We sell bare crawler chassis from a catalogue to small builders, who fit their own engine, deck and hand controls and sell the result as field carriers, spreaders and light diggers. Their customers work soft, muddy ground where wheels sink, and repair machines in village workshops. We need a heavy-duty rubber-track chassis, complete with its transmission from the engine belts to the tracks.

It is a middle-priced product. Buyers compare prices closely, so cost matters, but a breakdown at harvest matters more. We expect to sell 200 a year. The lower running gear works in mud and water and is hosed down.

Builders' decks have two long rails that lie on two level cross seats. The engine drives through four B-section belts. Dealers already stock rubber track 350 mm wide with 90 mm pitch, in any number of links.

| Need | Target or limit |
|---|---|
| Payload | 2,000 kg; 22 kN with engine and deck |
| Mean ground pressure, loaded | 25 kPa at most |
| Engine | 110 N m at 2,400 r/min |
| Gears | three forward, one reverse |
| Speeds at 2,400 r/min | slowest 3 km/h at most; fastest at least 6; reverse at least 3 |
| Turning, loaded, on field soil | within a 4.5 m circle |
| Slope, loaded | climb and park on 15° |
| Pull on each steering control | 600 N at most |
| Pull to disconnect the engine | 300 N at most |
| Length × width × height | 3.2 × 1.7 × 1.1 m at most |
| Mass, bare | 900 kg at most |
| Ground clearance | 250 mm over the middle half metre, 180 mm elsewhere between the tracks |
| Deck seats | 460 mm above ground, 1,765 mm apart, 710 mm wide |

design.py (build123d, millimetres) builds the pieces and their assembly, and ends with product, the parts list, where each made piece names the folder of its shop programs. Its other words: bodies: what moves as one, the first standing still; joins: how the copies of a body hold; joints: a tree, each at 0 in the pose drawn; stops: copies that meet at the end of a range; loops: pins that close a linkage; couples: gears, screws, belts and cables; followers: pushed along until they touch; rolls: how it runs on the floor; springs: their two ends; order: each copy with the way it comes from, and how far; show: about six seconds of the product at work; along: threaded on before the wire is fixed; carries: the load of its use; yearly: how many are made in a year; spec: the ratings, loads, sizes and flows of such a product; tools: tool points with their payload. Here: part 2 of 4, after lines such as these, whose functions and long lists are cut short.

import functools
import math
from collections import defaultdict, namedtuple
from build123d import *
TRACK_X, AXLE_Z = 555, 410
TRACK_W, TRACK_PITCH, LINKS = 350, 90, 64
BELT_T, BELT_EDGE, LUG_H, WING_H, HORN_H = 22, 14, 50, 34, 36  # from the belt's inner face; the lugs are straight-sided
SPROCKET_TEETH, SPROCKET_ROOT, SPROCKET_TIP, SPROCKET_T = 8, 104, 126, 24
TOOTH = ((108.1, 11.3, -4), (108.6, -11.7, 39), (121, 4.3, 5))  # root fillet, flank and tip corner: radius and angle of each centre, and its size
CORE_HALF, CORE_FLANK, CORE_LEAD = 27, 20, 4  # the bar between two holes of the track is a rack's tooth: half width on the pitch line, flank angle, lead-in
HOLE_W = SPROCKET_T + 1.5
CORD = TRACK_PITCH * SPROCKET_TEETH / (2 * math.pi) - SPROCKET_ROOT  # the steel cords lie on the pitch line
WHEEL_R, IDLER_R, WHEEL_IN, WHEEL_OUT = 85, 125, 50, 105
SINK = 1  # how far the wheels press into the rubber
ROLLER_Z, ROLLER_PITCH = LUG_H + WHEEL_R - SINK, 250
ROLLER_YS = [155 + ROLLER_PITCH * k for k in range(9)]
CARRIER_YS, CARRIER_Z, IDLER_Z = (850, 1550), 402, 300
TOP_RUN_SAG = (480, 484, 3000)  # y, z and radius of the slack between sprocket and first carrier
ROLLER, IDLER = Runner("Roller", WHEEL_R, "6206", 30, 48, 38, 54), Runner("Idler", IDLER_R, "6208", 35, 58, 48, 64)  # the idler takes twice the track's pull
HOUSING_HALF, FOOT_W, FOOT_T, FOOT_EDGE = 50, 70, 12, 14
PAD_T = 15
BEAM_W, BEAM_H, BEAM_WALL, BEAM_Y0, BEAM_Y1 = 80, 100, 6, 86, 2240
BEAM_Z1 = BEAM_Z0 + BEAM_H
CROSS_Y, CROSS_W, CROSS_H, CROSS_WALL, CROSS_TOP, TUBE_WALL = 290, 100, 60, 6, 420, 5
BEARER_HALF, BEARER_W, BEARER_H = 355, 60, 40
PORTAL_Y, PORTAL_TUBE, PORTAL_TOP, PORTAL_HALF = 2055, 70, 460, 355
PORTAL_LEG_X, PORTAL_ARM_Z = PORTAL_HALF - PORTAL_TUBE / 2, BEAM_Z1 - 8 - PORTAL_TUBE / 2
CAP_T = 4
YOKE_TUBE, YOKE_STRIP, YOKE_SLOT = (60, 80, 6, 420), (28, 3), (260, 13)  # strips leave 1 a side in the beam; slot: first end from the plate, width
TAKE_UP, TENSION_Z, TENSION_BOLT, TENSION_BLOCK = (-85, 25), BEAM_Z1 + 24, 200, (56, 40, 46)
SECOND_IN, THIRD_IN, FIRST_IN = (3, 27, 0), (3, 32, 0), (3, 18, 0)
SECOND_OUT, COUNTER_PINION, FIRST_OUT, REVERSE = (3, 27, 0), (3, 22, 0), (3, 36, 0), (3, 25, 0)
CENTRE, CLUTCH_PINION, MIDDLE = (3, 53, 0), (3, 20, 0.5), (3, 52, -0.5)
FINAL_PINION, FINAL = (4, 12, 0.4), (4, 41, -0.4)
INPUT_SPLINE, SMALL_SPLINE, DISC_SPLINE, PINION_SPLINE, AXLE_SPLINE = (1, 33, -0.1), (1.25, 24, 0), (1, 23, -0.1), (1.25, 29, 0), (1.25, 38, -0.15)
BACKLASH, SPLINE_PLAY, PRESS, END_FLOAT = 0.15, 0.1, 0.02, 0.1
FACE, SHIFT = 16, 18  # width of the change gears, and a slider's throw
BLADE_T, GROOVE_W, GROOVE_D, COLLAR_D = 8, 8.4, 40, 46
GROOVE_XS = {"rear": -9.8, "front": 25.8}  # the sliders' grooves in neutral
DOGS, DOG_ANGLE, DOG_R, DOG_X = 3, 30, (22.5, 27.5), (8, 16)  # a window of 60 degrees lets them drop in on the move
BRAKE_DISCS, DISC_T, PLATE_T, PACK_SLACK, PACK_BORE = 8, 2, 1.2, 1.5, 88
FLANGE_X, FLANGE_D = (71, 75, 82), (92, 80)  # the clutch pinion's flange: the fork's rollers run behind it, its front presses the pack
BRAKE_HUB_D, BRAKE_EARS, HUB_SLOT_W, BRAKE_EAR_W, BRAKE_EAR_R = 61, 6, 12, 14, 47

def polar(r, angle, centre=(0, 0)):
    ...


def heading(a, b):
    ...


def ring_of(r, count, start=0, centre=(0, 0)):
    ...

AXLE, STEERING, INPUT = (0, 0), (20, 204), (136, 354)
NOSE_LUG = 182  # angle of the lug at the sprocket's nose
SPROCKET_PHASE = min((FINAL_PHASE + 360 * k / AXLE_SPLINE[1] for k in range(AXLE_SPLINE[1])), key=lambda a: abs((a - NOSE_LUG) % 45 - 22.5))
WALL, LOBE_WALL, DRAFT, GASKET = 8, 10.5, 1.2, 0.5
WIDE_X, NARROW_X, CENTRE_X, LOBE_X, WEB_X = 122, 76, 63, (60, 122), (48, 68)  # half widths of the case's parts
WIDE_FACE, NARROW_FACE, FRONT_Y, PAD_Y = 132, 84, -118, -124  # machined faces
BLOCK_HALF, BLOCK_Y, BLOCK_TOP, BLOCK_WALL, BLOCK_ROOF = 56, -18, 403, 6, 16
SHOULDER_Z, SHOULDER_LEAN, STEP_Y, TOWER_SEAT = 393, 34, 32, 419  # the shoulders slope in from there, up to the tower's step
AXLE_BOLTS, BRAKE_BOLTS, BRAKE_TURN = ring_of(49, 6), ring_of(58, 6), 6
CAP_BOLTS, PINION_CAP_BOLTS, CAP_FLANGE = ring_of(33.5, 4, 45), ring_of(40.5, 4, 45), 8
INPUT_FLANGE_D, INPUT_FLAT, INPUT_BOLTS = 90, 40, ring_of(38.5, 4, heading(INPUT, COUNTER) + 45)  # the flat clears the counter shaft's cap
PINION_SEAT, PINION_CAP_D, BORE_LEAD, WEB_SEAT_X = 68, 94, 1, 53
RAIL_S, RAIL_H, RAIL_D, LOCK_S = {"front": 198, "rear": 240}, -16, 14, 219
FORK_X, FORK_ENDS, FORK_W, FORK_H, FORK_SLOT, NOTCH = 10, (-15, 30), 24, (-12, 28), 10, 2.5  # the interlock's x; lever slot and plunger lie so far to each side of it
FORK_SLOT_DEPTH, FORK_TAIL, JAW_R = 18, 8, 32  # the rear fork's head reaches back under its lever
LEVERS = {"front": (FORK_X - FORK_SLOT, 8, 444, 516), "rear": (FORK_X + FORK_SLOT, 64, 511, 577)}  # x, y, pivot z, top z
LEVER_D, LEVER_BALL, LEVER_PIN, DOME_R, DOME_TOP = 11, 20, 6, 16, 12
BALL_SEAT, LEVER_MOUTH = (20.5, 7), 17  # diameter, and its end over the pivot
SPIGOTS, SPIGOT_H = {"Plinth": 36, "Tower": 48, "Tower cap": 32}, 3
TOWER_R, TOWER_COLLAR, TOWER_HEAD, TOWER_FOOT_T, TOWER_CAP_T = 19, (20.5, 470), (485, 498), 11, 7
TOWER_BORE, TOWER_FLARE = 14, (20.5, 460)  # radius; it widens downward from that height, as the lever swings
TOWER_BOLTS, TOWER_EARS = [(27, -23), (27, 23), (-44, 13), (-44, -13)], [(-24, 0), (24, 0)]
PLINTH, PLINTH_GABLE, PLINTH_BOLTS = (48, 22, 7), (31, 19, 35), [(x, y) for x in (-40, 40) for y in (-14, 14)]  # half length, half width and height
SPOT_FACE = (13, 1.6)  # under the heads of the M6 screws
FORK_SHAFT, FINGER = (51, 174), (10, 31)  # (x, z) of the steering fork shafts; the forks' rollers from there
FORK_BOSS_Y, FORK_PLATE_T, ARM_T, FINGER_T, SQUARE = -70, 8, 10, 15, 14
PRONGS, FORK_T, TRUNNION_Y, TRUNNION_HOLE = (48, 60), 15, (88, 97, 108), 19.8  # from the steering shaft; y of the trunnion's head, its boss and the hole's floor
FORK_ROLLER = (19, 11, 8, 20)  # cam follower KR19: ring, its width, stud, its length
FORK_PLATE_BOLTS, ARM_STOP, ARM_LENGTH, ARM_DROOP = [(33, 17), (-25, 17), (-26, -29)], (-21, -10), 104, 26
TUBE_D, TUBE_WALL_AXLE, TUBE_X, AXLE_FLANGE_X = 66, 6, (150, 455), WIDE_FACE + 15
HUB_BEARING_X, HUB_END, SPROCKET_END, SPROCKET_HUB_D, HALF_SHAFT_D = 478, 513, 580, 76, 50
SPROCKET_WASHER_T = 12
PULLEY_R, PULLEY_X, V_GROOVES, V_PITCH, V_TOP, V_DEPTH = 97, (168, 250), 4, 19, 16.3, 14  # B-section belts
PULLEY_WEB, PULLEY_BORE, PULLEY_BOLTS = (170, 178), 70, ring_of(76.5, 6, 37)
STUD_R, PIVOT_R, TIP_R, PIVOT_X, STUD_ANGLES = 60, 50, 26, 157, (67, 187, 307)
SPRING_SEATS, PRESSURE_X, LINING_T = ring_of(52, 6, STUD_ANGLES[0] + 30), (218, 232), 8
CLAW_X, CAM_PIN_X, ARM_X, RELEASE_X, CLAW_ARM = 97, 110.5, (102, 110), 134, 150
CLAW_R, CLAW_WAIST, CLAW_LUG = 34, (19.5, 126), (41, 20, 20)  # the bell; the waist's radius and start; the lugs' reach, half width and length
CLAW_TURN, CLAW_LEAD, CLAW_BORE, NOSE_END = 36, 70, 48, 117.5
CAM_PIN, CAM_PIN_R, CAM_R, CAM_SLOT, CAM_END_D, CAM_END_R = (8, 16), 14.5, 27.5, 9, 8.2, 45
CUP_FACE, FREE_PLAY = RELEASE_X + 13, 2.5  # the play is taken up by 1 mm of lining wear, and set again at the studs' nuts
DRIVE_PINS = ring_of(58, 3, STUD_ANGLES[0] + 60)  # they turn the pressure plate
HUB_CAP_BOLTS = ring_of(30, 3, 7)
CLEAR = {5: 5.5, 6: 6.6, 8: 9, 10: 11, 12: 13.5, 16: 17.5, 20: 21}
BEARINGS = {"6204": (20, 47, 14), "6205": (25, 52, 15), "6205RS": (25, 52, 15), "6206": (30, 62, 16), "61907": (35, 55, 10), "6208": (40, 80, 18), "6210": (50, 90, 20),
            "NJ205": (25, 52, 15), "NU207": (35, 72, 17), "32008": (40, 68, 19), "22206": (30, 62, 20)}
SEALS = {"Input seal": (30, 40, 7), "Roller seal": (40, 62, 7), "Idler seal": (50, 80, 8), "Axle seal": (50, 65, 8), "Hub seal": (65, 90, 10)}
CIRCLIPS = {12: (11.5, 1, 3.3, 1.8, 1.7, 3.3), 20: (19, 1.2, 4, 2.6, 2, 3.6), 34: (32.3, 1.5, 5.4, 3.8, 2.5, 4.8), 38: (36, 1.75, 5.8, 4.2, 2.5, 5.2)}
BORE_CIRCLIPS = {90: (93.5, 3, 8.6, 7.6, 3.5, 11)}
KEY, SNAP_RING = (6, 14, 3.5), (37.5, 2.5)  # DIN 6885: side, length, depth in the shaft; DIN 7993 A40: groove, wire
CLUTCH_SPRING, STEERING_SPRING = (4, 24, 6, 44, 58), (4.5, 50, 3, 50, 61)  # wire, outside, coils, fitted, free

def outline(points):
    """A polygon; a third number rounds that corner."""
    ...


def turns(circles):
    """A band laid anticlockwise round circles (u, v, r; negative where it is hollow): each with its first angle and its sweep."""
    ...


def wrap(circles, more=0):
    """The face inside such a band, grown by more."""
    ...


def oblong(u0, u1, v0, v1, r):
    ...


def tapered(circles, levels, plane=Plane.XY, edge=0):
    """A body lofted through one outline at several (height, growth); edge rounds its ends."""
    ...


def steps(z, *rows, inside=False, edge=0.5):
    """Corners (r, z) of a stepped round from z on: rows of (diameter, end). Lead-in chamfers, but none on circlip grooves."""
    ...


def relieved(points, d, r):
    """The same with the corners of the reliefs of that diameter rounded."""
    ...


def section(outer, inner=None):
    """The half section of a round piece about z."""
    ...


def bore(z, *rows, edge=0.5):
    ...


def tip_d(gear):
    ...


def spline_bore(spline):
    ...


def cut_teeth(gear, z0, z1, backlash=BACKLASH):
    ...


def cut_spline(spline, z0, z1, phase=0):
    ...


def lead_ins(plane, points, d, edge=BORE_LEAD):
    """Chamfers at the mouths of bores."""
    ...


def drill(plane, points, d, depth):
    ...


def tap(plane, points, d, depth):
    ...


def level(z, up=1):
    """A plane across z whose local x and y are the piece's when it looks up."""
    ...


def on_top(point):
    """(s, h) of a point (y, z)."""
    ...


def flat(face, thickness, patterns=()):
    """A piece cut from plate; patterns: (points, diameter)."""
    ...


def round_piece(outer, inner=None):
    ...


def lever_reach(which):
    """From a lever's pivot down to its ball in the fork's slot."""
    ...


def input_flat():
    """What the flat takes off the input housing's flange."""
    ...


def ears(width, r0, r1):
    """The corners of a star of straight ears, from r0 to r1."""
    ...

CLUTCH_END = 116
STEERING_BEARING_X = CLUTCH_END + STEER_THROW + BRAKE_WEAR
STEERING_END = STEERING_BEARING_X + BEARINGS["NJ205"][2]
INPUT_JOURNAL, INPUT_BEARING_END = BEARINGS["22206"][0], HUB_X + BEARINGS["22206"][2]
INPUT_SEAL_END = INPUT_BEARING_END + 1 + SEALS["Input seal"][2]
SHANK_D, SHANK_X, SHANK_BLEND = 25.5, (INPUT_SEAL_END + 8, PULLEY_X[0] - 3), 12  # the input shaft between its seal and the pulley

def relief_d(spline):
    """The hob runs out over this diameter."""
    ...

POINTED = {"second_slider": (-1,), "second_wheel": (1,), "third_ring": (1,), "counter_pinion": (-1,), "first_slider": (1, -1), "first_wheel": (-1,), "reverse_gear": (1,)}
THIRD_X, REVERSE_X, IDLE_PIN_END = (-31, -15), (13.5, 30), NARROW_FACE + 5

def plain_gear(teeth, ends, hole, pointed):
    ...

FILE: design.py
def make_third_ring():
    """Shrunk on the second slider's hub, since a hob can't run out between the two."""
    return plain_gear(THIRD_IN, THIRD_X, 48, POINTED["third_ring"])


def make_reverse_gear():
    return plain_gear(REVERSE, REVERSE_X, NEEDLE_BEARING_OD - PRESS, POINTED["reverse_gear"])


def grooved(d, grooves, end):
    """Rows of a round with DIN 471 grooves, which begin at the places given."""
    groove, t = CIRCLIPS[round(d)][:2]
    return [row for z in grooves for row in ((d, z), (groove, z + t + 0.1))] + [(d, end)]


IDLE_CLIPS, IDLE_D, SPACER_D = (-NARROW_FACE - 2.4, NARROW_FACE + 1.1), 19.98, (21, 25)
IDLE_SHIMS = (REVERSE_X[0] - 1.2, REVERSE_X[1] + 0.2)  # shim rings, chosen to suit the cast walls, set the reverse gear's end float
SPACERS = {"long": (WALL + 0.4 - NARROW_X, IDLE_SHIMS[0]), "short": (IDLE_SHIMS[1] + 1, NARROW_X - WALL - 0.4)}


def make_reverse_pin():
    """The needles run on it. Once it is in, an O-ring, a shim ring and a circlip go on each end from outside."""
    return round_piece(steps(-IDLE_PIN_END, *grooved(IDLE_D, IDLE_CLIPS, IDLE_PIN_END)))


def spacer(which):
    z0, z1 = SPACERS[which]
    return round_piece(steps(z0, (SPACER_D[1], z1), edge=0), bore(z0, (SPACER_D[0], z1), edge=0))


def make_long_spacer():
    return spacer("long")


def make_short_spacer():
    return spacer("short")


# ---- Steering clutches and brakes
def dog_sectors(r0, r1, start):
    return [outline([polar(r, start + 360 * k / DOGS + a * DOG_ANGLE / 2) for r, a in ((r0, -1), (r1, -1), (r1, 1), (r0, 1))]) for k in range(DOGS)]


STEERING_D, STEERING_JOURNAL, SPRING_SEAT_X, SNAP_RING_X = 40, 25 + PRESS, STEERING_BEARING_X - 3, DOG_X[0] + 1.3
SEAT_BORE, SEAT_T, SEAT_PLAY, SEAT_STEP = 30, 2, 0.3, 3  # each spring seat turns free on a step of the shaft, so long, whose end takes the shim ring


def key_outline():
    """DIN 6885 form A."""
    return wrap([(way * (KEY[1] - KEY[0]) / 2, 0, KEY[0] / 2) for way in (-1, 1)])


def make_steering_shaft():
    """The centre gear slides on between a collar and a snap ring; its key only takes the shaft round. The clutch pinions turn and slide on it."""
    body, half, (groove, wire) = STEERING_D - 0.03, DOG_X[0], SNAP_RING
    step, step_end = SEAT_BORE - SEAT_PLAY, SPRING_SEAT_X + SEAT_T
    shoulder = step_end - SEAT_STEP
    with BuildPart() as shaft:
        revolve(section(relieved(steps(-STEERING_END, (STEERING_JOURNAL, -step_end), (step, -shoulder), (body, -half - 3), (STEERING_D + 4, -half), (body, SNAP_RING_X - wire / 2 - 0.1), (groove, SNAP_RING_X + wire / 2 + 0.1),
                                       (body, shoulder), (step, step_end), (STEERING_JOURNAL, STEERING_END)), groove, 0.8)), Axis.Z)
        extrude(Plane.YZ.offset(STEERING_D / 2 - KEY[2]) * Rot(0, 0, 90) * key_outline(), KEY[0], mode=Mode.SUBTRACT)
    return shaft.part


def make_spring_seat():
    """A thrust washer: in a turn it stands with the spring and the pinion, and slides on the shim ring."""
    return flat(Face(Wire.make_circle(STEERING_SPRING[1] / 2 - 0.5)), SEAT_T, [([(0, 0)], SEAT_BORE)])


CENTRE_KEYWAY = STEERING_D / 2 + KEY[0] - KEY[2] + 0.3


def centre_dogs():
    return dog_sectors(DOG_R[0] + 1.5, DOG_R[1] + 4, 0)


def make_centre_gear():
    """Takes the drive from the counter shaft, and gives it to both clutch pinions by its dogs."""
    half = DOG_X[0]
    with BuildPart() as gear:
        revolve(section(steps(-half, (tip_d(CENTRE), half)), bore(-half, (STEERING_D, half))), Axis.Z)
        Box(CENTRE_KEYWAY, KEY[0] + 0.05, 2 * half, align=(Align.MIN, Align.CENTER, Align.CENTER), mode=Mode.SUBTRACT)
        for z in (half, -DOG_X[1]):
            extrude([Pos(0, 0, z) * dog for dog in centre_dogs()], DOG_X[1] - half)
        cut_teeth(CENTRE, -half, half)
    return gear.part


CLUTCH_TEETH_X, SPRING_FLOOR = (DOG_X[1], 42), SPRING_SEAT_X - STEERING_SPRING[3]


def make_clutch_pinion():
    """Dogs, teeth, the fork's flange, and a slotted hub for the lugs of the brake discs, with the spring inside it."""
    tip = DOG_X[0] + 0.5
    with BuildPart() as pinion:
        revolve(section(steps(tip, (2 * DOG_R[1], CLUTCH_TEETH_X[0]), (tip_d(CLUTCH_PINION), CLUTCH_TEETH_X[1]), (52, FLANGE_X[0]), *zip(FLANGE_D, FLANGE_X[1:]), (BRAKE_HUB_D, CLUTCH_END)),
                        bore(tip, (2 * DOG_R[0], DOG_X[1]), (STEERING_D + 0.05, SPRING_FLOOR), (STEERING_SPRING[1] + 1, CLUTCH_END))), Axis.Z)
        extrude(Pos(0, 0, tip) * (Face(Wire.make_circle(DOG_R[1] + 2)) - dog_sectors(10, 36, 0)), DOG_X[1] - tip, mode=Mode.SUBTRACT)
        extrude(Pos(0, 0, FLANGE_X[2]) * outline(ears(HUB_SLOT_W, 20, BRAKE_HUB_D / 2 + 1)), CLUTCH_END - FLANGE_X[2], mode=Mode.SUBTRACT)
        cut_teeth(CLUTCH_PINION, *CLUTCH_TEETH_X)
    return pinion.part


def make_brake_plate():
    """Cut from hardened strip."""
    return flat(Face(Wire.make_circle(PACK_BORE / 2 - 0.3)) + outline(ears(BRAKE_EAR_W - 0.5, 39, BRAKE_EAR_R - 0.3)), PLATE_T, [([(0, 0)], BRAKE_HUB_D + 2)])


SQUARE_HOLE = ring_of((SQUARE + 0.1) / math.sqrt(2), 4, 45)
FINGER_Y, ARM_Y = STEERING[0] - PRONGS[1] - FINGER_T, PAD_Y - FORK_PLATE_T - 8
FORK_SQUARES = ((ARM_Y - ARM_T + 0.5, ARM_Y), (FINGER_Y, FINGER_Y + FINGER_T - 0.5))  # along y


def make_fork_shaft():
    """z is y. Its collar is shut in by the fork plate; the groove takes an O-ring."""
    (a, b), (c, d) = FORK_SQUARES
    with BuildPart() as shaft:
        revolve(section(steps(a, (19, b), (19.94, PAD_Y + 0.1), (27.5, PAD_Y + 4.1), (19.94, PAD_Y + 12), (16.6, PAD_Y + 14.8), (19.94, c), (19, d))), Axis.Z)
        for z0, z1 in FORK_SQUARES:
            extrude(Pos(0, 0, z0) * (Face(Wire.make_circle(12)) - outline(ring_of(SQUARE / math.sqrt(2), 4, 45))), z1 - z0, mode=Mode.SUBTRACT)
        tap(level(a, -1), [(0, 0)], 8, 16)
    return shaft.part


def make_steering_finger():
    """The steering fork's front cheek, on the square of its shaft."""
    return flat(wrap([(0, 0, 16), (18, -19, 6), (18, 13, 6)]) - outline(SQUARE_HOLE), FINGER_T)


def make_steering_fork():
    """x is y from the steering shaft, y is z from the fork's shaft. It passes under the clutch pinion, with a roller on each side."""
    (inner, outer), tail, high = PRONGS, TRUNNION_Y[0] - STEERING[0], FINGER[1] + 10
    with BuildPart() as fork:
        extrude(outline([(-outer, -21), (tail, -21, 3), (tail, 18, 3), (outer, 18, 3), (outer, high), (inner, high), (inner, -6, 24), (-inner, -6, 24), (-inner, high), (-outer, high)]), FORK_T)
        drill(Plane.YZ.offset(outer), [(FINGER[1], FORK_T / 2)], FORK_ROLLER[2], 2 * outer)
    return fork.part


def make_fork_trunnion():
    """z is y. Welded to the fork's tail in a jig, it turns in the case's rear boss."""
    head, mouth, floor = TRUNNION_Y
    return round_piece(steps(head, (28, mouth - 2), (TRUNNION_HOLE - 0.25, floor)))


def make_steering_arm():
    tip, heel = polar(ARM_LENGTH, -ARM_DROOP), (ARM_STOP[0], ARM_STOP[1] + 10, 6)
    return flat(wrap([(0, 0, 10), (*tip, 10)]) + wrap([heel, (0, 0, 6)]) + Face(Wire.make_circle(16)) - outline(SQUARE_HOLE), ARM_T, [([tip], 10)])


def fork_plate_outline():
    a, b, c = FORK_PLATE_BOLTS
    return wrap([(*a, 12), (*b, 12), (-31, -5, 16), (*c, 12), (4, -6, 21)])


def make_fork_plate():
    return flat(fork_plate_outline(), FORK_PLATE_T, [(FORK_PLATE_BOLTS, CLEAR[8]), ([(0, 0)], 20.5), ([ARM_STOP], 8 - PRESS)])


def make_fork_boss():
    """Welded on the fork plate, it fills the room behind the arm."""
    height = PAD_Y - FORK_PLATE_T - ARM_Y - 0.5
    return round_piece([(18, 0), (18, height - 2), (16, height)], bore(0, (20.5, height)))


# ---- Final drive and half axles
PINION_SPLINE_X, PINION_TEETH_X, PINION_CLIP, RELIEF_R = (12, 41), (72, 110), 15.1, 2
PINION_END = PINION_TEETH_X[1] + BEARINGS["32008"][2]
AXLE_SPLINES = ((72, 102), (528, SPROCKET_END - 1))
THRUST_WASHER_XS, SPIGOT_X = (70.3, 108.1), 110.4
HALF_SHAFT_CLIP = WEB_SEAT_X - CIRCLIPS[34][1] - 0.1  # a circlip keeps the roller bearing's inner ring on its seat


def make_pinion_shaft():
    """The cones of its taper bearings are pressed against the ends of the teeth."""
    (groove, t), seat, relief = CIRCLIPS[38][:2], BEARINGS["32008"][0] + PRESS, relief_d(PINION_SPLINE)
    with BuildPart() as shaft:
        revolve(section(relieved(steps(PINION_SPLINE_X[0], (tip_d(PINION_SPLINE), PINION_CLIP), (groove, PINION_CLIP + t + 0.1), (tip_d(PINION_SPLINE), PINION_SPLINE_X[1] - RELIEF_R), (relief, WEB_SEAT_X + 0.5),
                                       (seat, PINION_TEETH_X[0]), (tip_d(FINAL_PINION), PINION_TEETH_X[1]), (seat, PINION_END)), relief, RELIEF_R)), Axis.Z)
        cut_teeth(PINION_SPLINE, *PINION_SPLINE_X, SPLINE_PLAY)
        cut_teeth(FINAL_PINION, *PINION_TEETH_X)
    return shaft.part


def make_half_shaft():
    """Held along by its outer bearing alone: its inner end floats in the final gear's spline and in the roller bearing, whatever the welded axle's length."""
    (a, b), (c, d) = AXLE_SPLINES
    size, relief = HALF_SHAFT_D, relief_d(AXLE_SPLINE)
    with BuildPart() as shaft:
        revolve(section(relieved(steps(HALF_SHAFT_CLIP - 3, (34, HALF_SHAFT_CLIP), (CIRCLIPS[34][0], WEB_SEAT_X), (35 + PRESS, a - 2), (42, a), (tip_d(AXLE_SPLINE), b - RELIEF_R),
                                       (relief, b + 12), (size, AXLE_FLANGE_X), (size + 1, HUB_BEARING_X - 6), (58, HUB_BEARING_X),
                                       (size + PRESS / 2, HUB_CLIP - 1), (size - 0.05, c - 12), (relief, c + RELIEF_R), (tip_d(AXLE_SPLINE), d)), relief, RELIEF_R)), Axis.Z)
        for ends in AXLE_SPLINES:
            cut_teeth(AXLE_SPLINE, *ends, SPLINE_PLAY)
        tap(level(d), [(0, 0)], 16, 34)
    return shaft.part


def make_thrust_washer():
    """One on each hub of a final gear: they keep it between the roller bearing's outer ring and the axle flange's spigot."""
    return flat(Face(Wire.make_circle(38)), 2, [([(0, 0)], 60.4)])


def make_axle_flange():
    with BuildPart() as flange:
        revolve(section(steps(SPIGOT_X, (79.94, WIDE_FACE + GASKET), (116, AXLE_FLANGE_X), (76, TUBE_X[0] + 6)),
                        bore(SPIGOT_X, (SEALS["Axle seal"][1], WIDE_FACE - 4), (TUBE_D - 2 * TUBE_WALL_AXLE, TUBE_X[0]), (TUBE_D + 0.4, TUBE_X[0] + 6))), Axis.Z)
        drill(level(AXLE_FLANGE_X), AXLE_BOLTS, CLEAR[10], AXLE_FLANGE_X - WIDE_FACE)
    return flange.part


def make_axle_tube():
    return round_piece(steps(0, (TUBE_D, TUBE_X[1] - TUBE_X[0]), edge=0), bore(0, (TUBE_D - 2 * TUBE_WALL_AXLE, TUBE_X[1] - TUBE_X[0]), edge=0))


HUB_CLIP, HUB_BORE = HUB_BEARING_X + BEARINGS["6210"][2], BEARINGS["6210"][1]


def make_axle_hub():
    return round_piece([(38, TUBE_X[1] - 10), (38, TUBE_X[1]), (53, TUBE_X[1] + 14), (53, HUB_END - 1), (52, HUB_END)],
                       bore(TUBE_X[1] - 10, (TUBE_D + 0.4, TUBE_X[1]), (56, HUB_BEARING_X - 9), (82, HUB_BEARING_X), (HUB_BORE, HUB_CLIP), (BORE_CIRCLIPS[HUB_BORE][0], HUB_CLIP + 3.15), (HUB_BORE, HUB_END)))


def sprocket_circles():
    """Stub teeth, whose flanks are the arcs nearest the involute that the track's bars roll on."""
    tooth = [(r, -a, size) for r, a, size in TOOTH] + list(TOOTH[::-1])
    return [c for k in range(SPROCKET_TEETH) for c in (*((*polar(r, 360 * k / SPROCKET_TEETH + a), size) for r, a, size in tooth), (0, 0, SPROCKET_ROOT))]


def sprocket_plate():
    """The toothed rim, with draft from its middle."""
    return tapered(sprocket_circles(), [(TRACK_X - SPROCKET_T / 2, -0.35), (TRACK_X, 0), (TRACK_X + SPROCKET_T / 2, -0.35)])


def sprocket_dishes():
    return [Solid.revolve(section([(43, TRACK_X + way * 13), (49, TRACK_X + way * 7, 4), (80, TRACK_X + way * 7, 4)], [(86, TRACK_X + way * 13)]), 360, Axis.Z) for way in (-1, 1)]


def sprocket_hub():
    """Its outside, with the seal's seat, and its bore."""
    return (steps(HUB_CLIP, (60, HUB_CLIP + 4), (SEALS["Hub seal"][0], HUB_END + 5), (SPROCKET_HUB_D, SPROCKET_END)),
            bore(HUB_CLIP, (HALF_SHAFT_D, AXLE_SPLINES[1][0] - 1), (spline_bore(AXLE_SPLINE), SPROCKET_END)))


def make_sprocket():
    outside, inside = sprocket_hub()
    with BuildPart() as sprocket:
        add(sprocket_plate())
        add(sprocket_dishes(), mode=Mode.SUBTRACT)
        revolve(section(outside), Axis.Z)
        revolve(section(inside), Axis.Z, mode=Mode.SUBTRACT)
        cut_spline(AXLE_SPLINE, AXLE_SPLINES[1][0] - 1, SPROCKET_END)
    return sprocket.part


def make_sprocket_washer():
    return flat(Face(Wire.make_circle(34)), SPROCKET_WASHER_T, [([(0, 0)], CLEAR[16])])


# ---- Shift levers
RAIL_END, DETENT_XS = NARROW_FACE - 0.1, {"front": FORK_X + FORK_SLOT, "rear": FORK_X - FORK_SLOT}


def shift_rail(neutral):
    """Three grooves for the fork's ball plunger."""
    ends = steps(-RAIL_END, (RAIL_D - 0.06, RAIL_END))
    r = ends[1][0]
    return round_piece(ends[:2] + [p for x in (neutral - SHIFT, neutral, neutral + SHIFT) for p in ((r, x - 2.6), (r - 1.2, x - 0.5), (r - 1.2, x + 0.5), (r, x + 2.6))] + ends[2:])


def make_rear_rail():
    return shift_rail(DETENT_XS["rear"])


def make_front_rail():
    return shift_rail(DETENT_XS["front"])


def make_lock_rod():
    """Carries the interlock pin between the two forks."""
    with BuildPart() as rod:
        revolve(section(steps(-RAIL_END, (RAIL_D - 0.06, RAIL_END))), Axis.Z)
        drill(Plane.YZ.offset(8), [(0, FORK_X)], 6.2, 16)
        for way in (-1, 1):
            tap(level(way * RAIL_END, way), [(0, 0)], 6, 14)
    return rod.part


LOCK_LENGTH = RAIL_S["rear"] - RAIL_S["front"] - FORK_W + NOTCH - 0.8  # 0.3 short of locking both forks at once


def make_lock_pin():
    return round_piece([(0.5, 0), (3, 2.5), (3, LOCK_LENGTH - 2.5), (0.5, LOCK_LENGTH)])


def keeper(thickness):
    return flat(wrap([(RAIL_S["front"] - LOCK_S, 0, 11), (RAIL_S["rear"] - LOCK_S, 0, 11)]), thickness, [([(0, 0)], CLEAR[6])])


def make_rail_keeper():
    return keeper(CAP_T)


def make_keeper_gasket():
    return keeper(GASKET)


def fork_jaws(which):
    """In the top face's s and h: from the fork's head to the slider's groove. The front one opens rearward, past the reverse gear."""
    s, centre, root = RAIL_S[which], on_top(INPUT), RAIL_H + FORK_H[0]
    first, last = {"front": (55, 235), "rear": (-5, 185)}[which]
    neck = [(s + 9, root + 4), (s - 9, root + 4), (s - 9, root - 20, 10), polar(JAW_R, min(last, 210), centre), centre, polar(JAW_R, 130, centre), (RAIL_S["rear"] + 24, root - 3, 6), (s + 9, root - 3)]
    jaws = Face(Wire.make_circle(JAW_R)) & outline([(0, 0), *(polar(60, first + (last - first) * k / 3) for k in range(4))])
    return outline(neck) + Pos(*centre) * jaws - Pos(*centre) * Face(Wire.make_circle(GROOVE_D / 2 + 0.5))


def fork_notch(which, beyond=0):
    """The interlock's notch, in the flank that looks at the other fork, and so much room in front of it."""
    way = 1 if which == "front" else -1
    s = RAIL_S[which] + way * FORK_W / 2
    corners = [(FORK_X - NOTCH, s + way * (beyond + 1)), (FORK_X - NOTCH, s), (FORK_X, s - way * NOTCH), (FORK_X + NOTCH, s), (FORK_X + NOTCH, s + way * (beyond + 1))]
    return Solid.extrude(Plane.ZX.offset(RAIL_H + FORK_H[0] - 1) * outline(corners), Vector(0, FORK_H[1] - FORK_H[0] + 2, 0))


def fork_casting(which):
    """Head and jaws in one piece; x and y are the top face's s and h, z runs along the rail."""
    (s0, s1), (low, high) = (RAIL_S[which] + way * FORK_W / 2 for way in (-1, 1)), (RAIL_H + h for h in FORK_H)
    tail = [(s1, RAIL_H - 2, 6), (s1 + FORK_TAIL, RAIL_H + 6, 4), (s1 + FORK_TAIL, high, 2)] if which == "rear" else [(s1, high, 2)]
    with BuildPart() as fork:
        extrude(Pos(0, 0, FORK_ENDS[0]) * outline([(s0, high, 2), (s0, low, 2), (s1, low, 2), *tail]), FORK_ENDS[1] - FORK_ENDS[0], dir=(0, 0, 1))
        extrude(Pos(0, 0, GROOVE_XS[which]) * fork_jaws(which), BLADE_T / 2, both=True)
        add(fork_notch(which), mode=Mode.SUBTRACT)
    return fork.part


def fork_top(which):
    """The top of a fork's head: x along the rail, y up the slope."""
    return Plane((RAIL_S[which], RAIL_H + FORK_H[1], 0), (0, 0, 1), (0, 1, 0))


def shift_fork(which):
    with BuildPart() as fork:
        add(fork_casting(which))
        extrude(fork_top(which) * Pos(LEVERS[which][0], 0) * Face.make_rect(LEVER_D + 0.3, 2 * FORK_W), -FORK_SLOT_DEPTH, mode=Mode.SUBTRACT)
        drill(level(FORK_ENDS[1]), [(RAIL_S[which], RAIL_H)], RAIL_D, FORK_ENDS[1] - FORK_ENDS[0])
        drill(fork_top(which), [(DETENT_XS[which], 0)], 10, FORK_H[1])
    return fork.part


def make_front_fork():
    return shift_fork("front")


def make_rear_fork():
    return shift_fork("rear")


LEVER_FLAT, LEVER_EYE = LEVER_BALL / 2 - 1, LEVER_PIN + 0.2


def lever_casting(which):
    """A ball in the fork below, a larger one round the pivot, which is the origin, and the stub for the driver's knob or rod."""
    reach, stub, r = lever_reach(which), LEVERS[which][3] - LEVERS[which][2], LEVER_D / 2
    with BuildPart() as part:
        revolve(section([(3.8, -reach), (3.8, 8 - reach), (r, 18 - reach), (r, stub - 1), (r - 1, stub)]), Axis.Z)
        with Locations((0, 0, -reach)):
            Sphere(r)
        Sphere(LEVER_BALL / 2)
        Box(2 * LEVER_BALL, 2 * LEVER_FLAT, 2 * (reach + stub), mode=Mode.INTERSECT)
    return part.part


def lever(which):
    with BuildPart() as part:
        add(lever_casting(which))
        drill(Plane.XZ.offset(LEVER_FLAT), [(0, 0)], LEVER_EYE, LEVER_BALL)
    return part.part


def make_tall_lever():
    return lever("rear")


def make_short_lever():
    return lever("front")


def dome(z, pivot):
    """The round top of a lever's housing, from z up. Its centre is the pivot, so that the boot's lip slides on it."""
    with BuildPart() as part:
        with Locations((0, 0, pivot)):
            Sphere(DOME_R, arc_size1=0, arc_size2=math.degrees(math.asin(DOME_TOP / DOME_R)), align=(Align.CENTER, Align.CENTER, Align.MIN))
        revolve(section([(DOME_R + 0.04 * (pivot - z), z), (DOME_R, pivot)]), Axis.Z)
    return part.part


def spigot(name, z):
    r = SPIGOTS[name] / 2 - 0.05
    return round_piece([(r - 0.5, z - SPIGOT_H), (r, z - SPIGOT_H + 0.5), (r, z)])


def cut_pivot(pivot):
    """The seat that takes a lever's ball from below, the mouth for its stub, and the holes for its pin."""
    drill(level(pivot + BALL_SEAT[1]), [(0, 0)], BALL_SEAT[0], 60)
    drill(level(pivot + DOME_TOP), [(0, 0)], LEVER_MOUTH, DOME_TOP)
    drill(Plane.XZ.offset(DOME_R + 1), [(0, pivot)], LEVER_PIN - PRESS, 2 * DOME_R + 2)


def cut_bolt_seats(points, z, thickness):
    drill(level(z + thickness), points, CLEAR[6], thickness)
    drill(level(z + thickness + 3 * SPOT_FACE[1]), points, SPOT_FACE[0], 3 * SPOT_FACE[1])


def cast_flange(plate, z, thickness, edge):
    """With draft, and a rounded upper edge."""
    body = tapered(plate, [(z, 0), (z + thickness + SPOT_FACE[1], -0.03 * thickness)])
    return body.fillet(edge, body.faces().sort_by(Axis.Z)[-1].edges())


TOWER_HEAD_PLATE = [circle for x, y in TOWER_EARS for circle in ((x, y, 7.5), (0, 0, 23))]
TOWER_FOOT_PLATE = [(*p, 8) for p in (TOWER_BOLTS[0], (TOWER_BOLTS[0][0] + 1, 0), *TOWER_BOLTS[1:3], (TOWER_BOLTS[2][0] - 1, 0), TOWER_BOLTS[3])]


def tower_casting(under=0, over=0):
    """Foot, flared column, collar and eared head, with draft from the parting at y = 0; under and over: stock on its ends."""
    (collar, waist), (low, high), foot, lean = TOWER_COLLAR, TOWER_HEAD, TOWER_SEAT + TOWER_FOOT_T + SPOT_FACE[1], 32 * math.tan(math.radians(DRAFT))

    def slab(plate, z0, z1, ridges):
        side = [(-32, z0), *[(0, z0 - lean)] * ridges[0], (32, z0), (32, z1), *[(0, z1 + lean)] * ridges[1], (-32, z1)]
        return Solid.extrude(Pos(0, 0, z0 - 1) * wrap(plate), Vector(0, 0, z1 - z0 + 2)) & Solid.extrude(Plane.YZ.offset(-60) * outline(side), Vector(120, 0, 0))

    with BuildPart() as tower:
        revolve(section([(TOWER_R + 8, foot - 2), (TOWER_R + 4, foot + 5, 10), (TOWER_R, TOWER_FLARE[1], 40), (TOWER_R, waist - 2, 3), (collar, waist + 1, 3), (collar, low - 3, 3), (collar + 2, low + 2)]), Axis.Z)
        add(slab(TOWER_FOOT_PLATE, TOWER_SEAT - under, foot, (under > 0, True)))
        add(slab(TOWER_HEAD_PLATE, low, high + over, (True, over > 0)))
    return tower.part


def tower_room(past):
    """Its core, which runs so far past both ends."""
    end, (wide, z) = TOWER_SEAT - SPIGOT_H, TOWER_FLARE
    return round_piece([(wide, end - past), (wide, end), (TOWER_BORE, z), (TOWER_BORE, TOWER_HEAD[1] + past)])


def make_tower():
    """The tall lever's cast column."""
    high = TOWER_HEAD[1]
    with BuildPart() as tower:
        add([tower_casting(), spigot("Tower", TOWER_SEAT)])
        add(tower_room(1), mode=Mode.SUBTRACT)
        cut_bolt_seats(TOWER_BOLTS, TOWER_SEAT, TOWER_FOOT_T)
        drill(level(high), [(0, 0)], SPIGOTS["Tower cap"], SPIGOT_H + 0.5)
        add(lead_ins(level(high), [(0, 0)], SPIGOTS["Tower cap"], 0.5), mode=Mode.SUBTRACT)
        drill(level(high), TOWER_EARS, 6, high - TOWER_HEAD[0] + 2)
    return tower.part


TOWER_CAP_PIVOT, PLINTH_PIVOT = LEVERS["rear"][2] - TOWER_HEAD[1], LEVERS["front"][2] - BLOCK_TOP


def tower_cap_casting():
    return cast_flange(TOWER_HEAD_PLATE, 0, TOWER_CAP_T, 3).fuse(dome(TOWER_CAP_T, TOWER_CAP_PIVOT)).clean()


def make_tower_cap():
    """Carries the tall lever's pivot; its joint face is z = 0."""
    with BuildPart() as cap:
        add([tower_cap_casting(), spigot("Tower cap", 0)])
        cut_pivot(TOWER_CAP_PIVOT)
        cut_bolt_seats(TOWER_EARS, 0, TOWER_CAP_T)
    return cap.part


PLINTH_PLATE = oblong(-PLINTH[0], PLINTH[0], -PLINTH[1], PLINTH[1], 8)


def plinth_form(under=SPIGOT_H + 1):
    """The body as cast, a gable that runs on into a rib between each pair of screws; and the room in it, from so far under the joint face."""
    (half, wide, high), low, neck = PLINTH_GABLE, PLINTH[2], DOME_R + 0.8
    loft = lambda *rows: Solid.make_loft([(Pos(0, 0, z) * wrap(oblong(-x, x, -y, y, r))).outer_wire() for z, x, y, r in rows], ruled=True)
    gable = loft((low, half, wide, 8), (high, neck, neck, DOME_R - 0.5))
    rib = loft((low, PLINTH[0] - 2, 6, 4), (high - 4, DOME_R - 1, 4.5, 3))
    body = cast_flange(PLINTH_PLATE, 0, low, 2).fuse(gable, rib, dome(high - 2, PLINTH_PIVOT)).clean()
    return body, round_piece([(14.8 + 0.17 * (under - SPIGOT_H), -under), (10.8, 20.5), (8, 23)])


def make_plinth():
    """The short lever's cast housing; its joint face is z = 0."""
    body, room = plinth_form()
    with BuildPart() as plinth:
        add([body, spigot("Plinth", 0)])
        add(room, mode=Mode.SUBTRACT)
        cut_pivot(PLINTH_PIVOT)
        cut_bolt_seats(PLINTH_BOLTS, 0, PLINTH[2])
    return plinth.part

# ---- Clutch pulley
def cam_pin_face(way):
    return Plane((0, way * CLAW_BORE / 2, CAM_PIN_X), (0, 0, 1), (0, way, 0))


def make_input_housing():
    """Centred by the bearing's outer ring, it holds that and the seal. The release claw turns on its nose, on two pins that are pressed to the floors of vented holes."""
    face, seat = NARROW_FACE, BEARINGS["22206"][1]
    with BuildPart() as housing:
        revolve(section(steps(face + GASKET, (INPUT_FLANGE_D, face + CAP_FLANGE), (seat, CLAW_X - 1), (CLAW_BORE - 0.15, NOSE_END)),
                        bore(face + GASKET, (seat, INPUT_BEARING_END + END_FLOAT), (seat - 7, INPUT_BEARING_END + 1), (SEALS["Input seal"][1], INPUT_SEAL_END), (INPUT_JOURNAL + 1, SHANK_X[0]), (SHANK_D + 1, NOSE_END))), Axis.Z)
        extrude(Pos(0, 0, face) * input_flat(), CAP_FLANGE, mode=Mode.SUBTRACT)
        drill(level(face + CAP_FLANGE), INPUT_BOLTS, CLEAR[6], CAP_FLANGE)
        for way in (-1, 1):
            drill(cam_pin_face(way), [(0, 0)], CAM_PIN[0] - PRESS, CLAW_BORE / 2 - CAM_PIN_R)
            drill(cam_pin_face(way), [(0, 0)], 4, CLAW_BORE / 2)
    return housing.part


def cam_slot():
    """The ends of a slot in the claw, as (across, along): it rises by the claw's lead."""
    across, lift = CAM_R * math.sin(math.radians(CLAW_TURN / 2)), CLAW_LEAD * CLAW_TURN / 360
    return [(way * (across + 0.2), CAM_PIN_X - lift / 2 + way * (lift / 2 + 0.2)) for way in (-1, 1)]


def cam_ends():
    """Where the slots' ends are drilled toward the axis: the pins are driven in through these holes, and stop against them."""
    ends = [(lug + way * CLAW_TURN / 2, CAM_PIN_X - CLAW_LEAD * CLAW_TURN / 360 * (way < 0)) for lug in (90, 270) for way in (-1, 1)]
    return [Plane((*polar(CAM_END_R, angle), z), z_dir=(*polar(1, angle), 0)) for angle, z in ends]


def claw_room(stock=0):
    """The bore that rides on the input housing's nose."""
    return round_piece([(CLAW_BORE / 2 + 0.5, CLAW_X), (CLAW_BORE / 2 - stock, CLAW_X + 0.5 + stock), (CLAW_BORE / 2 - stock, NOSE_END + 0.5)])


def claw_eye():
    return polar(CLAW_ARM, CLAW_TURN / 2)


CLAW_SEAT, CLAW_END = BEARINGS["61907"][0] + PRESS / 2, RELEASE_X + BEARINGS["61907"][2] - 0.5


def claw_casting(stock=0):
    """A bell with two lugs and the arm, drawn in to a waist before the release bearing's seat; stock is left on seat and bore."""
    (waist, start), (reach, half, length), seat = CLAW_WAIST, CLAW_LUG, CLAW_SEAT / 2 + stock
    bell = [(CLAW_R - 4, CLAW_X), (CLAW_R, CLAW_X + 4, 6), (CLAW_R, ARM_X[1] + 3, 12), (CLAW_R - 5, start - 5, 6), (waist, start, 5), (waist, RELEASE_X)]
    with BuildPart() as claw:
        revolve(section(bell + [(seat, RELEASE_X), (seat, CLAW_END - 0.5 - stock), (CLAW_SEAT / 2 - 0.5, CLAW_END)], [(13.5, CLAW_X), (13.5, CLAW_END)]), Axis.Z)
        for way in (-1, 1):
            lug = Pos(0, 0, CLAW_X) * outline([(-half - 4, way * 18), (half + 4, way * 18), (half, way * reach, 4), (-half, way * reach, 4)])
            extrude(lug, length, dir=(0, 0, 1))
        add(tapered([(0, 0, CLAW_R - 6), (*claw_eye(), 12)], [(z, 0) for z in ARM_X], edge=2))
        add(claw_room(stock), mode=Mode.SUBTRACT)
    return claw.part


def make_release_claw():
    """Turned by its arm, it screws itself along two pins in its slanted slots and pushes the release bearing."""
    with BuildPart() as claw:
        add(claw_casting())
        for plane in (Plane.XZ, Plane.XZ.rotated((0, 0, 180))):
            extrude(plane * wrap([(*end, CAM_SLOT / 2) for end in cam_slot()]), CLAW_LUG[0], dir=plane.z_dir, mode=Mode.SUBTRACT)
        for plane in cam_ends():
            drill(plane, [(0, 0)], CAM_END_D, CAM_END_R - CLAW_BORE / 2 + 2)
        drill(level(ARM_X[1]), [claw_eye()], 10, ARM_X[1] - ARM_X[0])
    return claw.part


def make_thrust_cup():
    """Pressed over the release bearing's outer ring, and clear of its seal and inner ring: the levers' noses bear on its hard face."""
    ring, end = BEARINGS["61907"][1], RELEASE_X + BEARINGS["61907"][2]
    return round_piece(steps(end - 7, (ring + 5, CUP_FACE), edge=1), bore(end - 7, (ring - PRESS, end), (ring - 5, end + 0.6), (42, CUP_FACE), edge=0.3))


def v_grooves():
    first, root = sum(PULLEY_X) / 2 - V_PITCH * (V_GROOVES - 1) / 2, V_TOP / 2 - V_DEPTH * math.tan(math.radians(19))
    return [p for k in range(V_GROOVES) for x in [first + k * V_PITCH] for p in ((PULLEY_R, x - V_TOP / 2), (PULLEY_R - V_DEPTH, x - root), (PULLEY_R - V_DEPTH, x + root), (PULLEY_R, x + V_TOP / 2))]


STUDS, POSTS, PULLEY_HUB = [polar(STUD_R, a) for a in STUD_ANGLES], [polar(PIVOT_R, a) for a in STUD_ANGLES], 189


def make_pulley():
    (x0, x1), (web0, web1) = PULLEY_X, PULLEY_WEB
    with BuildPart() as pulley:
        revolve(section([(19, web0), (78, web0), (80, x0), (PULLEY_R, x0), *v_grooves(), (PULLEY_R, x1), (PULLEY_BORE, x1), (PULLEY_BORE, PULLEY_HUB), (26.5, PULLEY_HUB), (26 - PRESS / 2, PULLEY_HUB - 0.5), (26 - PRESS / 2, web0 + 4)], [(19, web0 + 4)]), Axis.Z)
        for points, d, floor in ((SPRING_SEATS, 25, web1), (STUDS, CLEAR[8], web0), (POSTS, CLEAR[6], web0), (DRIVE_PINS, 10.2, web0)):
            drill(level(PULLEY_HUB), points, d, PULLEY_HUB - floor)
        tap(level(x1), PULLEY_BOLTS, 6, 13)
    return pulley.part


def make_pressure_plate():
    x0, x1 = PRESSURE_X
    with BuildPart() as plate:
        revolve(section(steps(x0, (2 * PULLEY_BORE - 2, x1)), bore(x0, (72, x1))), Axis.Z)
        drill(level(x0, -1), [(x, -y) for x, y in SPRING_SEATS], 25, 4)
        drill(level(x1), STUDS, 8, x1 - x0)
        drill(level(x1), DRIVE_PINS, 10 - PRESS, x1 - x0)
    return plate.part


COVER_X, COVER_HUB = PRESSURE_X[1] + LINING_T, 266


def pulley_cover_ribs():
    rib = Solid.make_loft([(Plane.XY.offset(z) * outline([(30, -w), (r, -w), (r, w), (30, w)])).outer_wire() for z, r, w in ((PULLEY_X[1] + 5, 82, 3.3), (COVER_HUB - 2, 40, 2.8))], ruled=True)
    return [rib.rotate(Axis.Z, HUB_CAP_TURN + 60 * k) for k in range(6)]


HUB_CAP_TURN = heading((0, 0), HUB_CAP_BOLTS[0])


def make_pulley_cover():
    """The clutch's second friction face, and the pulley's outer bearing."""
    x1 = PULLEY_X[1]
    with BuildPart() as cover:
        revolve(section([(PULLEY_BORE - 0.53, COVER_X), (PULLEY_BORE - 0.03, COVER_X + 0.5), (PULLEY_BORE - 0.03, x1), (86, x1), (86, x1 + 6), (38, x1 + 6, 3), (37.5, COVER_HUB)], bore(COVER_X, (41, x1), (47 - PRESS, COVER_HUB))), Axis.Z)
        add(pulley_cover_ribs())
        drill(level(x1 + 6), PULLEY_BOLTS, CLEAR[6], 6)
        tap(level(COVER_HUB), HUB_CAP_BOLTS, 5, 11)
    return cover.part


def make_hub_cap():
    x = COVER_HUB
    with BuildPart() as cap:
        revolve(section([(23.45, x - 2), (23.45, x), (37, x), (37, x + 4), (20, x + 4), (20, x + 19, 12), (0, x + 19)], bore(x - 2, (40, x - 1), (32, x + 10), (20, x + 12), edge=0) + [(0, x + 12)]), Axis.Z)
        drill(level(x + 4), HUB_CAP_BOLTS, CLEAR[5], 4)
    return cap.part


LEVER_W, POST = 14, (11, 26)


def release_lever_outline():
    """x is the radius in the pulley and y runs along its shaft; the pivot is the origin."""
    tip, stud, nose = TIP_R - PIVOT_R, STUD_R - PIVOT_R, CUP_FACE + FREE_PLAY - PIVOT_X
    return wrap([(tip, nose + 3, 3), (-9, -9.5, -6), (stud, -2.5, 3.5), (stud + 7, 0, 3), (stud + 7, 2, 3), (0, 0, 5), (tip + 4, -1.5, 3)])


def release_lever_casting():
    """Its finger narrows toward the nose."""
    half, tip = LEVER_W / 2, TIP_R - PIVOT_R - 4
    with BuildPart() as part:
        extrude(release_lever_outline(), half, both=True)
        extrude(Plane.XZ * outline([(tip, 3 - half), (-7, -half), (25, -half), (25, half), (-7, half), (tip, half - 3)]), 20, both=True, mode=Mode.INTERSECT)
    return part.part


def make_release_lever():
    with BuildPart() as part:
        add(release_lever_casting())
        drill(level(LEVER_W / 2), [(0, 0)], 5.1, LEVER_W)
        drill(Plane.XZ.offset(8), [(STUD_R - PIVOT_R, 0)], 10, 16)
    return part.part


def make_lever_post():
    """Stands on the pulley's web; z runs from the web to the lever."""
    pivot = PULLEY_WEB[0] - PIVOT_X
    with BuildPart() as post:
        with Locations((0, 0, (pivot + 5) / 2)):
            Box(*POST, pivot + 5)
        with Locations((0, 0, pivot)):
            Box(POST[0], LEVER_W + 0.3, 12, mode=Mode.SUBTRACT)
        drill(Plane.XZ.offset(POST[1] / 2), [(0, pivot)], 5 - PRESS, POST[1])
        drill(level(pivot - 6), [(0, 0)], 6, pivot - 6)
    return post.part


# ---- Rollers
WHEEL_HUB_START, WHEEL_HUB_END, WHEEL_WEB, WHEEL_RIBS = 41, 84, (66, 73), 6


def bearing_z(runner):
    """Where its bearings begin."""
    return WHEEL_HUB_START - BEARINGS[runner.bearing][2]


def foot_bolts(runner):
    return [(-runner.bolts, 0), (runner.bolts, 0)]


def housing_casting(runner, stock=0):
    """The axle runs along z; the foot faces +y."""
    half, lean, r, height, toe = HOUSING_HALF + stock, math.tan(math.radians(DRAFT)), runner.barrel_r, runner.height, runner.bolts + FOOT_EDGE - 4
    side = [(r - 13, 10, 6), (r + 5, height - FOOT_T - 6, -6), (toe, height - FOOT_T + 3, 4), (toe, height + 4, 4)]
    with BuildPart() as housing:
        add([Solid.make_cone(r + 1, r + 1 - half * lean, half, level(0, way)) for way in (-1, 1)])
        add(tapered(side + [(-x, y, size) for x, y, size in side[::-1]], [(z, -abs(z) * lean) for z in (-FOOT_W / 2, 0, FOOT_W / 2)]))
        extrude(Plane.YZ * outline([(height + stock, -50), (90, -50), (90, 50), (height + stock, 50), (height + stock + 50 * lean * bool(stock), 0)][: 5 if stock else 4]), 100, both=True, mode=Mode.SUBTRACT)
    return housing.part


def runner_housing(runner):
    seat, shoulder = BEARINGS[runner.bearing][1], bearing_z(runner) - END_FLOAT
    with BuildPart() as housing:
        add(housing_casting(runner))
        revolve(section(bore(-HOUSING_HALF, (seat, -shoulder), (seat - 7, shoulder), (seat, HOUSING_HALF))), Axis.Z, mode=Mode.SUBTRACT)
        foot = Plane.XZ.offset(FOOT_T - runner.height + 3)
        drill(foot, foot_bolts(runner), CLEAR[12], FOOT_T + 3)
        drill(foot, foot_bolts(runner), 24, 3)
    return housing.part


def runner_axle(runner):
    d, z, end = BEARINGS[runner.bearing][0], bearing_z(runner), WHEEL_OUT - 1
    journal, seat = d + PRESS / 2, runner.seat - 0.03
    return round_piece(steps(-end, (20, 6 - WHEEL_HUB_END), (seat, 0.5 - WHEEL_HUB_START), (journal, -z), (d + 7, z), (journal, WHEEL_HUB_START - 0.5), (seat, WHEEL_HUB_END - 6), (20, end)))


def wheel_section(runner):
    """Hub, dished web and rim, as cast on their inner sides."""
    z0, z1, web, r, hole, lip = WHEEL_IN, WHEEL_OUT, WHEEL_WEB, runner.wheel_r, runner.seat / 2, SEALS[f"{runner.name} seal"][0] / 2
    hub = lip + 5.5
    return [(hole, WHEEL_HUB_START + 0.5), (hole + 0.5, WHEEL_HUB_START), (lip - 1, WHEEL_HUB_START), (lip, WHEEL_HUB_START + 2), (lip, z0 + 1), (hub, z0 + 1), (hub + 0.5, web[0], 4), (r - 7.5, web[0], 4), (r - 7, z0), (r - 2, z0), (r, z0 + 2),
            (r, z1 - 2), (r - 2, z1), (r - 6.5, z1), (r - 7.5, web[1], 4), (hub + 0.5, web[1], 4), (hub, WHEEL_HUB_END), (hole + 0.5, WHEEL_HUB_END), (hole, WHEEL_HUB_END - 0.5)]


def wheel_ribs(runner):
    """They run from hub to rim in the outer dish."""
    hub, rim, web = SEALS[f"{runner.name} seal"][0] / 2 + 3, runner.wheel_r - 5, WHEEL_WEB[1] - 1
    ends = [(hub, WHEEL_HUB_END - 3), (rim, WHEEL_OUT - 10)]
    rib = Solid.make_loft([(Plane.YZ.offset(r) * outline([(-3.4, web), (3.4, web), (2.6, z, 2), (-2.6, z, 2)])).outer_wire() for r, z in ends], ruled=True)
    return [rib.rotate(Axis.Z, 360 * (k + 0.5) / WHEEL_RIBS) for k in range(WHEEL_RIBS)]


def wheel(runner):
    with BuildPart() as part:
        revolve(Plane.XZ * outline(wheel_section(runner)), Axis.Z)
        add(wheel_ribs(runner))
    return part.part


def make_roller_housing():
    return runner_housing(ROLLER)


def make_idler_housing():
    return runner_housing(IDLER)


def make_roller_axle():
    return runner_axle(ROLLER)


def make_idler_axle():
    return runner_axle(IDLER)


def make_roller_wheel():
    return wheel(ROLLER)


def make_idler_wheel():
    return wheel(IDLER)


# ---- Tracks
def track_circles(idler_y):
    """The belt's inner face, anticlockwise in (y, z) from the sprocket."""
    y, z, r = TOP_RUN_SAG
    return [(0, AXLE_Z, SPROCKET_ROOT), *((c, ROLLER_Z, WHEEL_R - SINK) for c in (ROLLER_YS[0], ROLLER_YS[-1])), (idler_y, IDLER_Z, IDLER_R - SINK),
            *((c, CARRIER_Z, WHEEL_R - SINK) for c in CARRIER_YS[::-1]), (y, z + r, -r)]


def track_runs(idler_y):
    """Arcs and straights of the pitch line: length, and a function from the fraction of it covered to a point of the inner face and its outward angle."""
    arcs, runs = turns(track_circles(idler_y)), []
    for (c, start, sweep), (after, _, _) in zip(arcs, arcs[1:] + arcs[:1]):
        a, b = polar(c[2], start + sweep, c), polar(after[2], start + sweep, after)
        runs += [(math.radians(sweep) * (c[2] + CORD), lambda f, c=c, start=start, sweep=sweep: (polar(c[2], start + sweep * f, c), start + sweep * f)),
                 (math.dist(a, b), lambda f, a=a, b=b, way=start + sweep: ((a[0] + (b[0] - a[0]) * f, a[1] + (b[1] - a[1]) * f), way))]
    return runs


def idler_place():
    """Where the idler stands when the track is tight."""
    y = ROLLER_YS[-1] + 230
    for _ in range(12):
        y += (LINKS * TRACK_PITCH - sum(length for length, _ in track_runs(y))) / 2
    return round(y, 1)


IDLER_Y = idler_place()


def track_stations(angle):
    """A plane at each pitch from that angle on the sprocket: x across, z out of the belt."""
    runs = track_runs(IDLER_Y)
    first, total, planes = math.radians((angle - turns(track_circles(IDLER_Y))[0][1]) % 360) * (SPROCKET_ROOT + CORD), sum(length for length, _ in runs), []
    for k in range(LINKS):
        along = (first + k * total / LINKS) % total
        for length, place in runs:
            if along <= length:
                point, way = place(along / length)
                planes.append(Plane((0, *point), (1, 0, 0), (0, *polar(1, way))))
                break
            along -= length
    return planes


def frustum(z0, size0, z1, size1, x=0):
    return Solid.make_loft([Wire.make_rect(*size, Plane((x, 0, z))) for z, size in ((z0, size0), (z1, size1))], ruled=True)


def core_flank():
    """One flank of a core's bar, as (along the belt, out of it)."""
    half = lambda out: CORE_HALF + (out - CORD) * math.tan(math.radians(CORE_FLANK))
    return [(half(CORE_LEAD) - 10, CORE_LEAD - 10), *((half(out), out) for out in (CORE_LEAD, BELT_T + 4))]


def sprocket_hole(core, following):
    """The opening between the bars of two cores."""
    corners = [plane.from_local_coords((-HOLE_W / 2, way * along, out)) for plane, way in ((core, -1), (following, 1)) for along, out in core_flank()[::-way]]
    return Solid.extrude(Face(Wire.make_polygon(corners)), Vector(HOLE_W, 0, 0))


def track(long_at_nose):
    """Belt with a steel core at each pitch: twin guide horns inside, long and short lugs by turns outside, a sprocket hole between."""
    nose = NOSE_LUG - 22.5 + (SPROCKET_PHASE - NOSE_LUG) % 45
    core = [frustum(4, (32, 42), -HORN_H, (14, 18), x) for x in (-29, 29)] + [frustum(3, (22, 26), -4, (14, 18), x) for x in (-122, 122)]
    lugs = [[frustum(8, (300, 56), LUG_H, (176, 14)).fuse(frustum(7, (TRACK_W - 2, 58), WING_H, (TRACK_W - 10, 12))).clean()], [frustum(11, (292, 52), LUG_H, (190, 14))]]
    circles, cores = track_circles(IDLER_Y), track_stations(nose)
    with BuildPart() as belt:
        add(tapered(circles, [(-TRACK_W / 2, BELT_EDGE), (-120, BELT_T), (120, BELT_T), (TRACK_W / 2, BELT_EDGE)], Plane.YZ))
        extrude(Plane.YZ * wrap(circles), TRACK_W, both=True, mode=Mode.SUBTRACT)
        add([plane.location * shape for k, plane in enumerate(cores) for shape in core + lugs[(k + (not long_at_nose)) % 2]], clean=False)
        add([sprocket_hole(*pair) for pair in zip(cores, cores[1:] + cores[:1])], mode=Mode.SUBTRACT, clean=False)
    return belt.part


def make_left_track():
    return track(False)


def make_right_track():
    return track(True)


# ---- Frame: tubes lie along z from 0
def box_tube(w, h, wall, length, mitres=(0, 0)):
    """Mitres: the saw's angles at the two ends, across the width."""
    lean = [w / 2 * math.tan(math.radians(m)) for m in mitres]
    with BuildPart() as tube:
        extrude(Pos(0, 0, -w) * (wrap(oblong(-w / 2, w / 2, -h / 2, h / 2, 2 * wall)) - wrap(oblong(wall - w / 2, w / 2 - wall, wall - h / 2, h / 2 - wall, wall))), length + 2 * w)
        extrude(Plane.XZ * outline([(-w, -2 * lean[0]), (w, 2 * lean[0]), (w, length + 2 * lean[1]), (-w, length - 2 * lean[1])]), h, both=True, mode=Mode.INTERSECT)
    return tube.part


YOKE_PLATE_Y = IDLER_Y - IDLER.height - PAD_T
STOP_PIN_Y = YOKE_PLATE_Y - YOKE_SLOT[0] - (TAKE_UP[1] - TAKE_UP[0]) + TAKE_UP[1]
TUBES = {  # width, height, wall, length, mitres
    "beam": (BEAM_W, BEAM_H, BEAM_WALL, BEAM_Y1 - BEAM_Y0),
    "yoke_tube": YOKE_TUBE,
    "cross_tube": (CROSS_W, CROSS_H, CROSS_WALL, 2 * TRACK_X + BEAM_W),
    "cross_post": (CROSS_W, CROSS_H, CROSS_WALL, CROSS_TOP - CROSS_H - BEAM_Z1),
    "bearer": (BEARER_W, BEARER_H, 4, 2 * (BEARER_HALF - CAP_T)),
    "carrier_post": (80, 60, TUBE_WALL, CARRIER_Z - ROLLER.height - PAD_T - BEAM_Z1),
    "portal_bar": (PORTAL_TUBE, PORTAL_TUBE, TUBE_WALL, 2 * PORTAL_LEG_X, (-45, 45)),
    "portal_leg": (PORTAL_TUBE, PORTAL_TUBE, TUBE_WALL, PORTAL_TOP - PORTAL_TUBE / 2 - PORTAL_ARM_Z, (45, 45)),
    "portal_arm": (PORTAL_TUBE, PORTAL_TUBE, TUBE_WALL, TRACK_X - BEAM_W / 2 - PORTAL_LEG_X, (-45, 0)),
}


def make_beam():
    with BuildPart() as beam:
        add(box_tube(*TUBES["beam"]))
        drill(Plane.YZ.offset(BEAM_W / 2), [(0, STOP_PIN_Y - BEAM_Y0)], 12.5, BEAM_W)
    return beam.part


STOP_CLIPS, STOP_PIN_END = (-BEAM_W / 2 - 1.4, BEAM_W / 2 + 0.3), BEAM_W / 2 + 5


def make_stop_pin():
    """Through the beam and the yoke's slot."""
    return round_piece(steps(-STOP_PIN_END, *grooved(12, STOP_CLIPS, STOP_PIN_END)))


def yoke_slot():
    """The stop pin runs in it; z is from the yoke's plate forward."""
    far, width = YOKE_SLOT[0] + TAKE_UP[1] - TAKE_UP[0], YOKE_SLOT[1]
    return YOKE_SLOT[0] + (width - 12) / 2, far - (width - 12) / 2, width


def make_yoke_tube():
    near, far, width = yoke_slot()
    with BuildPart() as tube:
        add(box_tube(*TUBES["yoke_tube"]))
        extrude(Plane.YZ * wrap([(0, near, width / 2), (0, far, width / 2)]), BEAM_W, both=True, mode=Mode.SUBTRACT)
    return tube.part


def make_yoke_strip():
    """Welded along each face of the yoke's tube, to slide in the beam."""
    (wide, thick), (near, far, width) = YOKE_STRIP, yoke_slot()
    return flat(wrap(oblong(-wide / 2, wide / 2, 8, YOKE_TUBE[3], 5)) - wrap([(0, near, width / 2 + 1), (0, far, width / 2 + 1)]), thick)


def make_cross_tube():
    return box_tube(*TUBES["cross_tube"])


def make_cross_post():
    return box_tube(*TUBES["cross_post"])


def make_bearer():
    return box_tube(*TUBES["bearer"])


def make_carrier_post():
    return box_tube(*TUBES["carrier_post"])


def make_portal_bar():
    return box_tube(*TUBES["portal_bar"])


def make_portal_leg():
    return box_tube(*TUBES["portal_leg"])


def make_portal_arm():
    return box_tube(*TUBES["portal_arm"])


def end_cap(tube):
    w, h, wall = TUBES[tube][:3]
    return flat(wrap(oblong(2 - w / 2, w / 2 - 2, 2 - h / 2, h / 2 - 2, 2 * wall - 2)), CAP_T, [([(0, 0)], 5)])  # vented


def make_beam_cap():
    return end_cap("beam")


def make_cross_cap():
    return end_cap("cross_tube")


def make_bearer_cap():
    return end_cap("bearer")


PAD_HOLES = [(0, y) for y, _ in foot_bolts(ROLLER)]
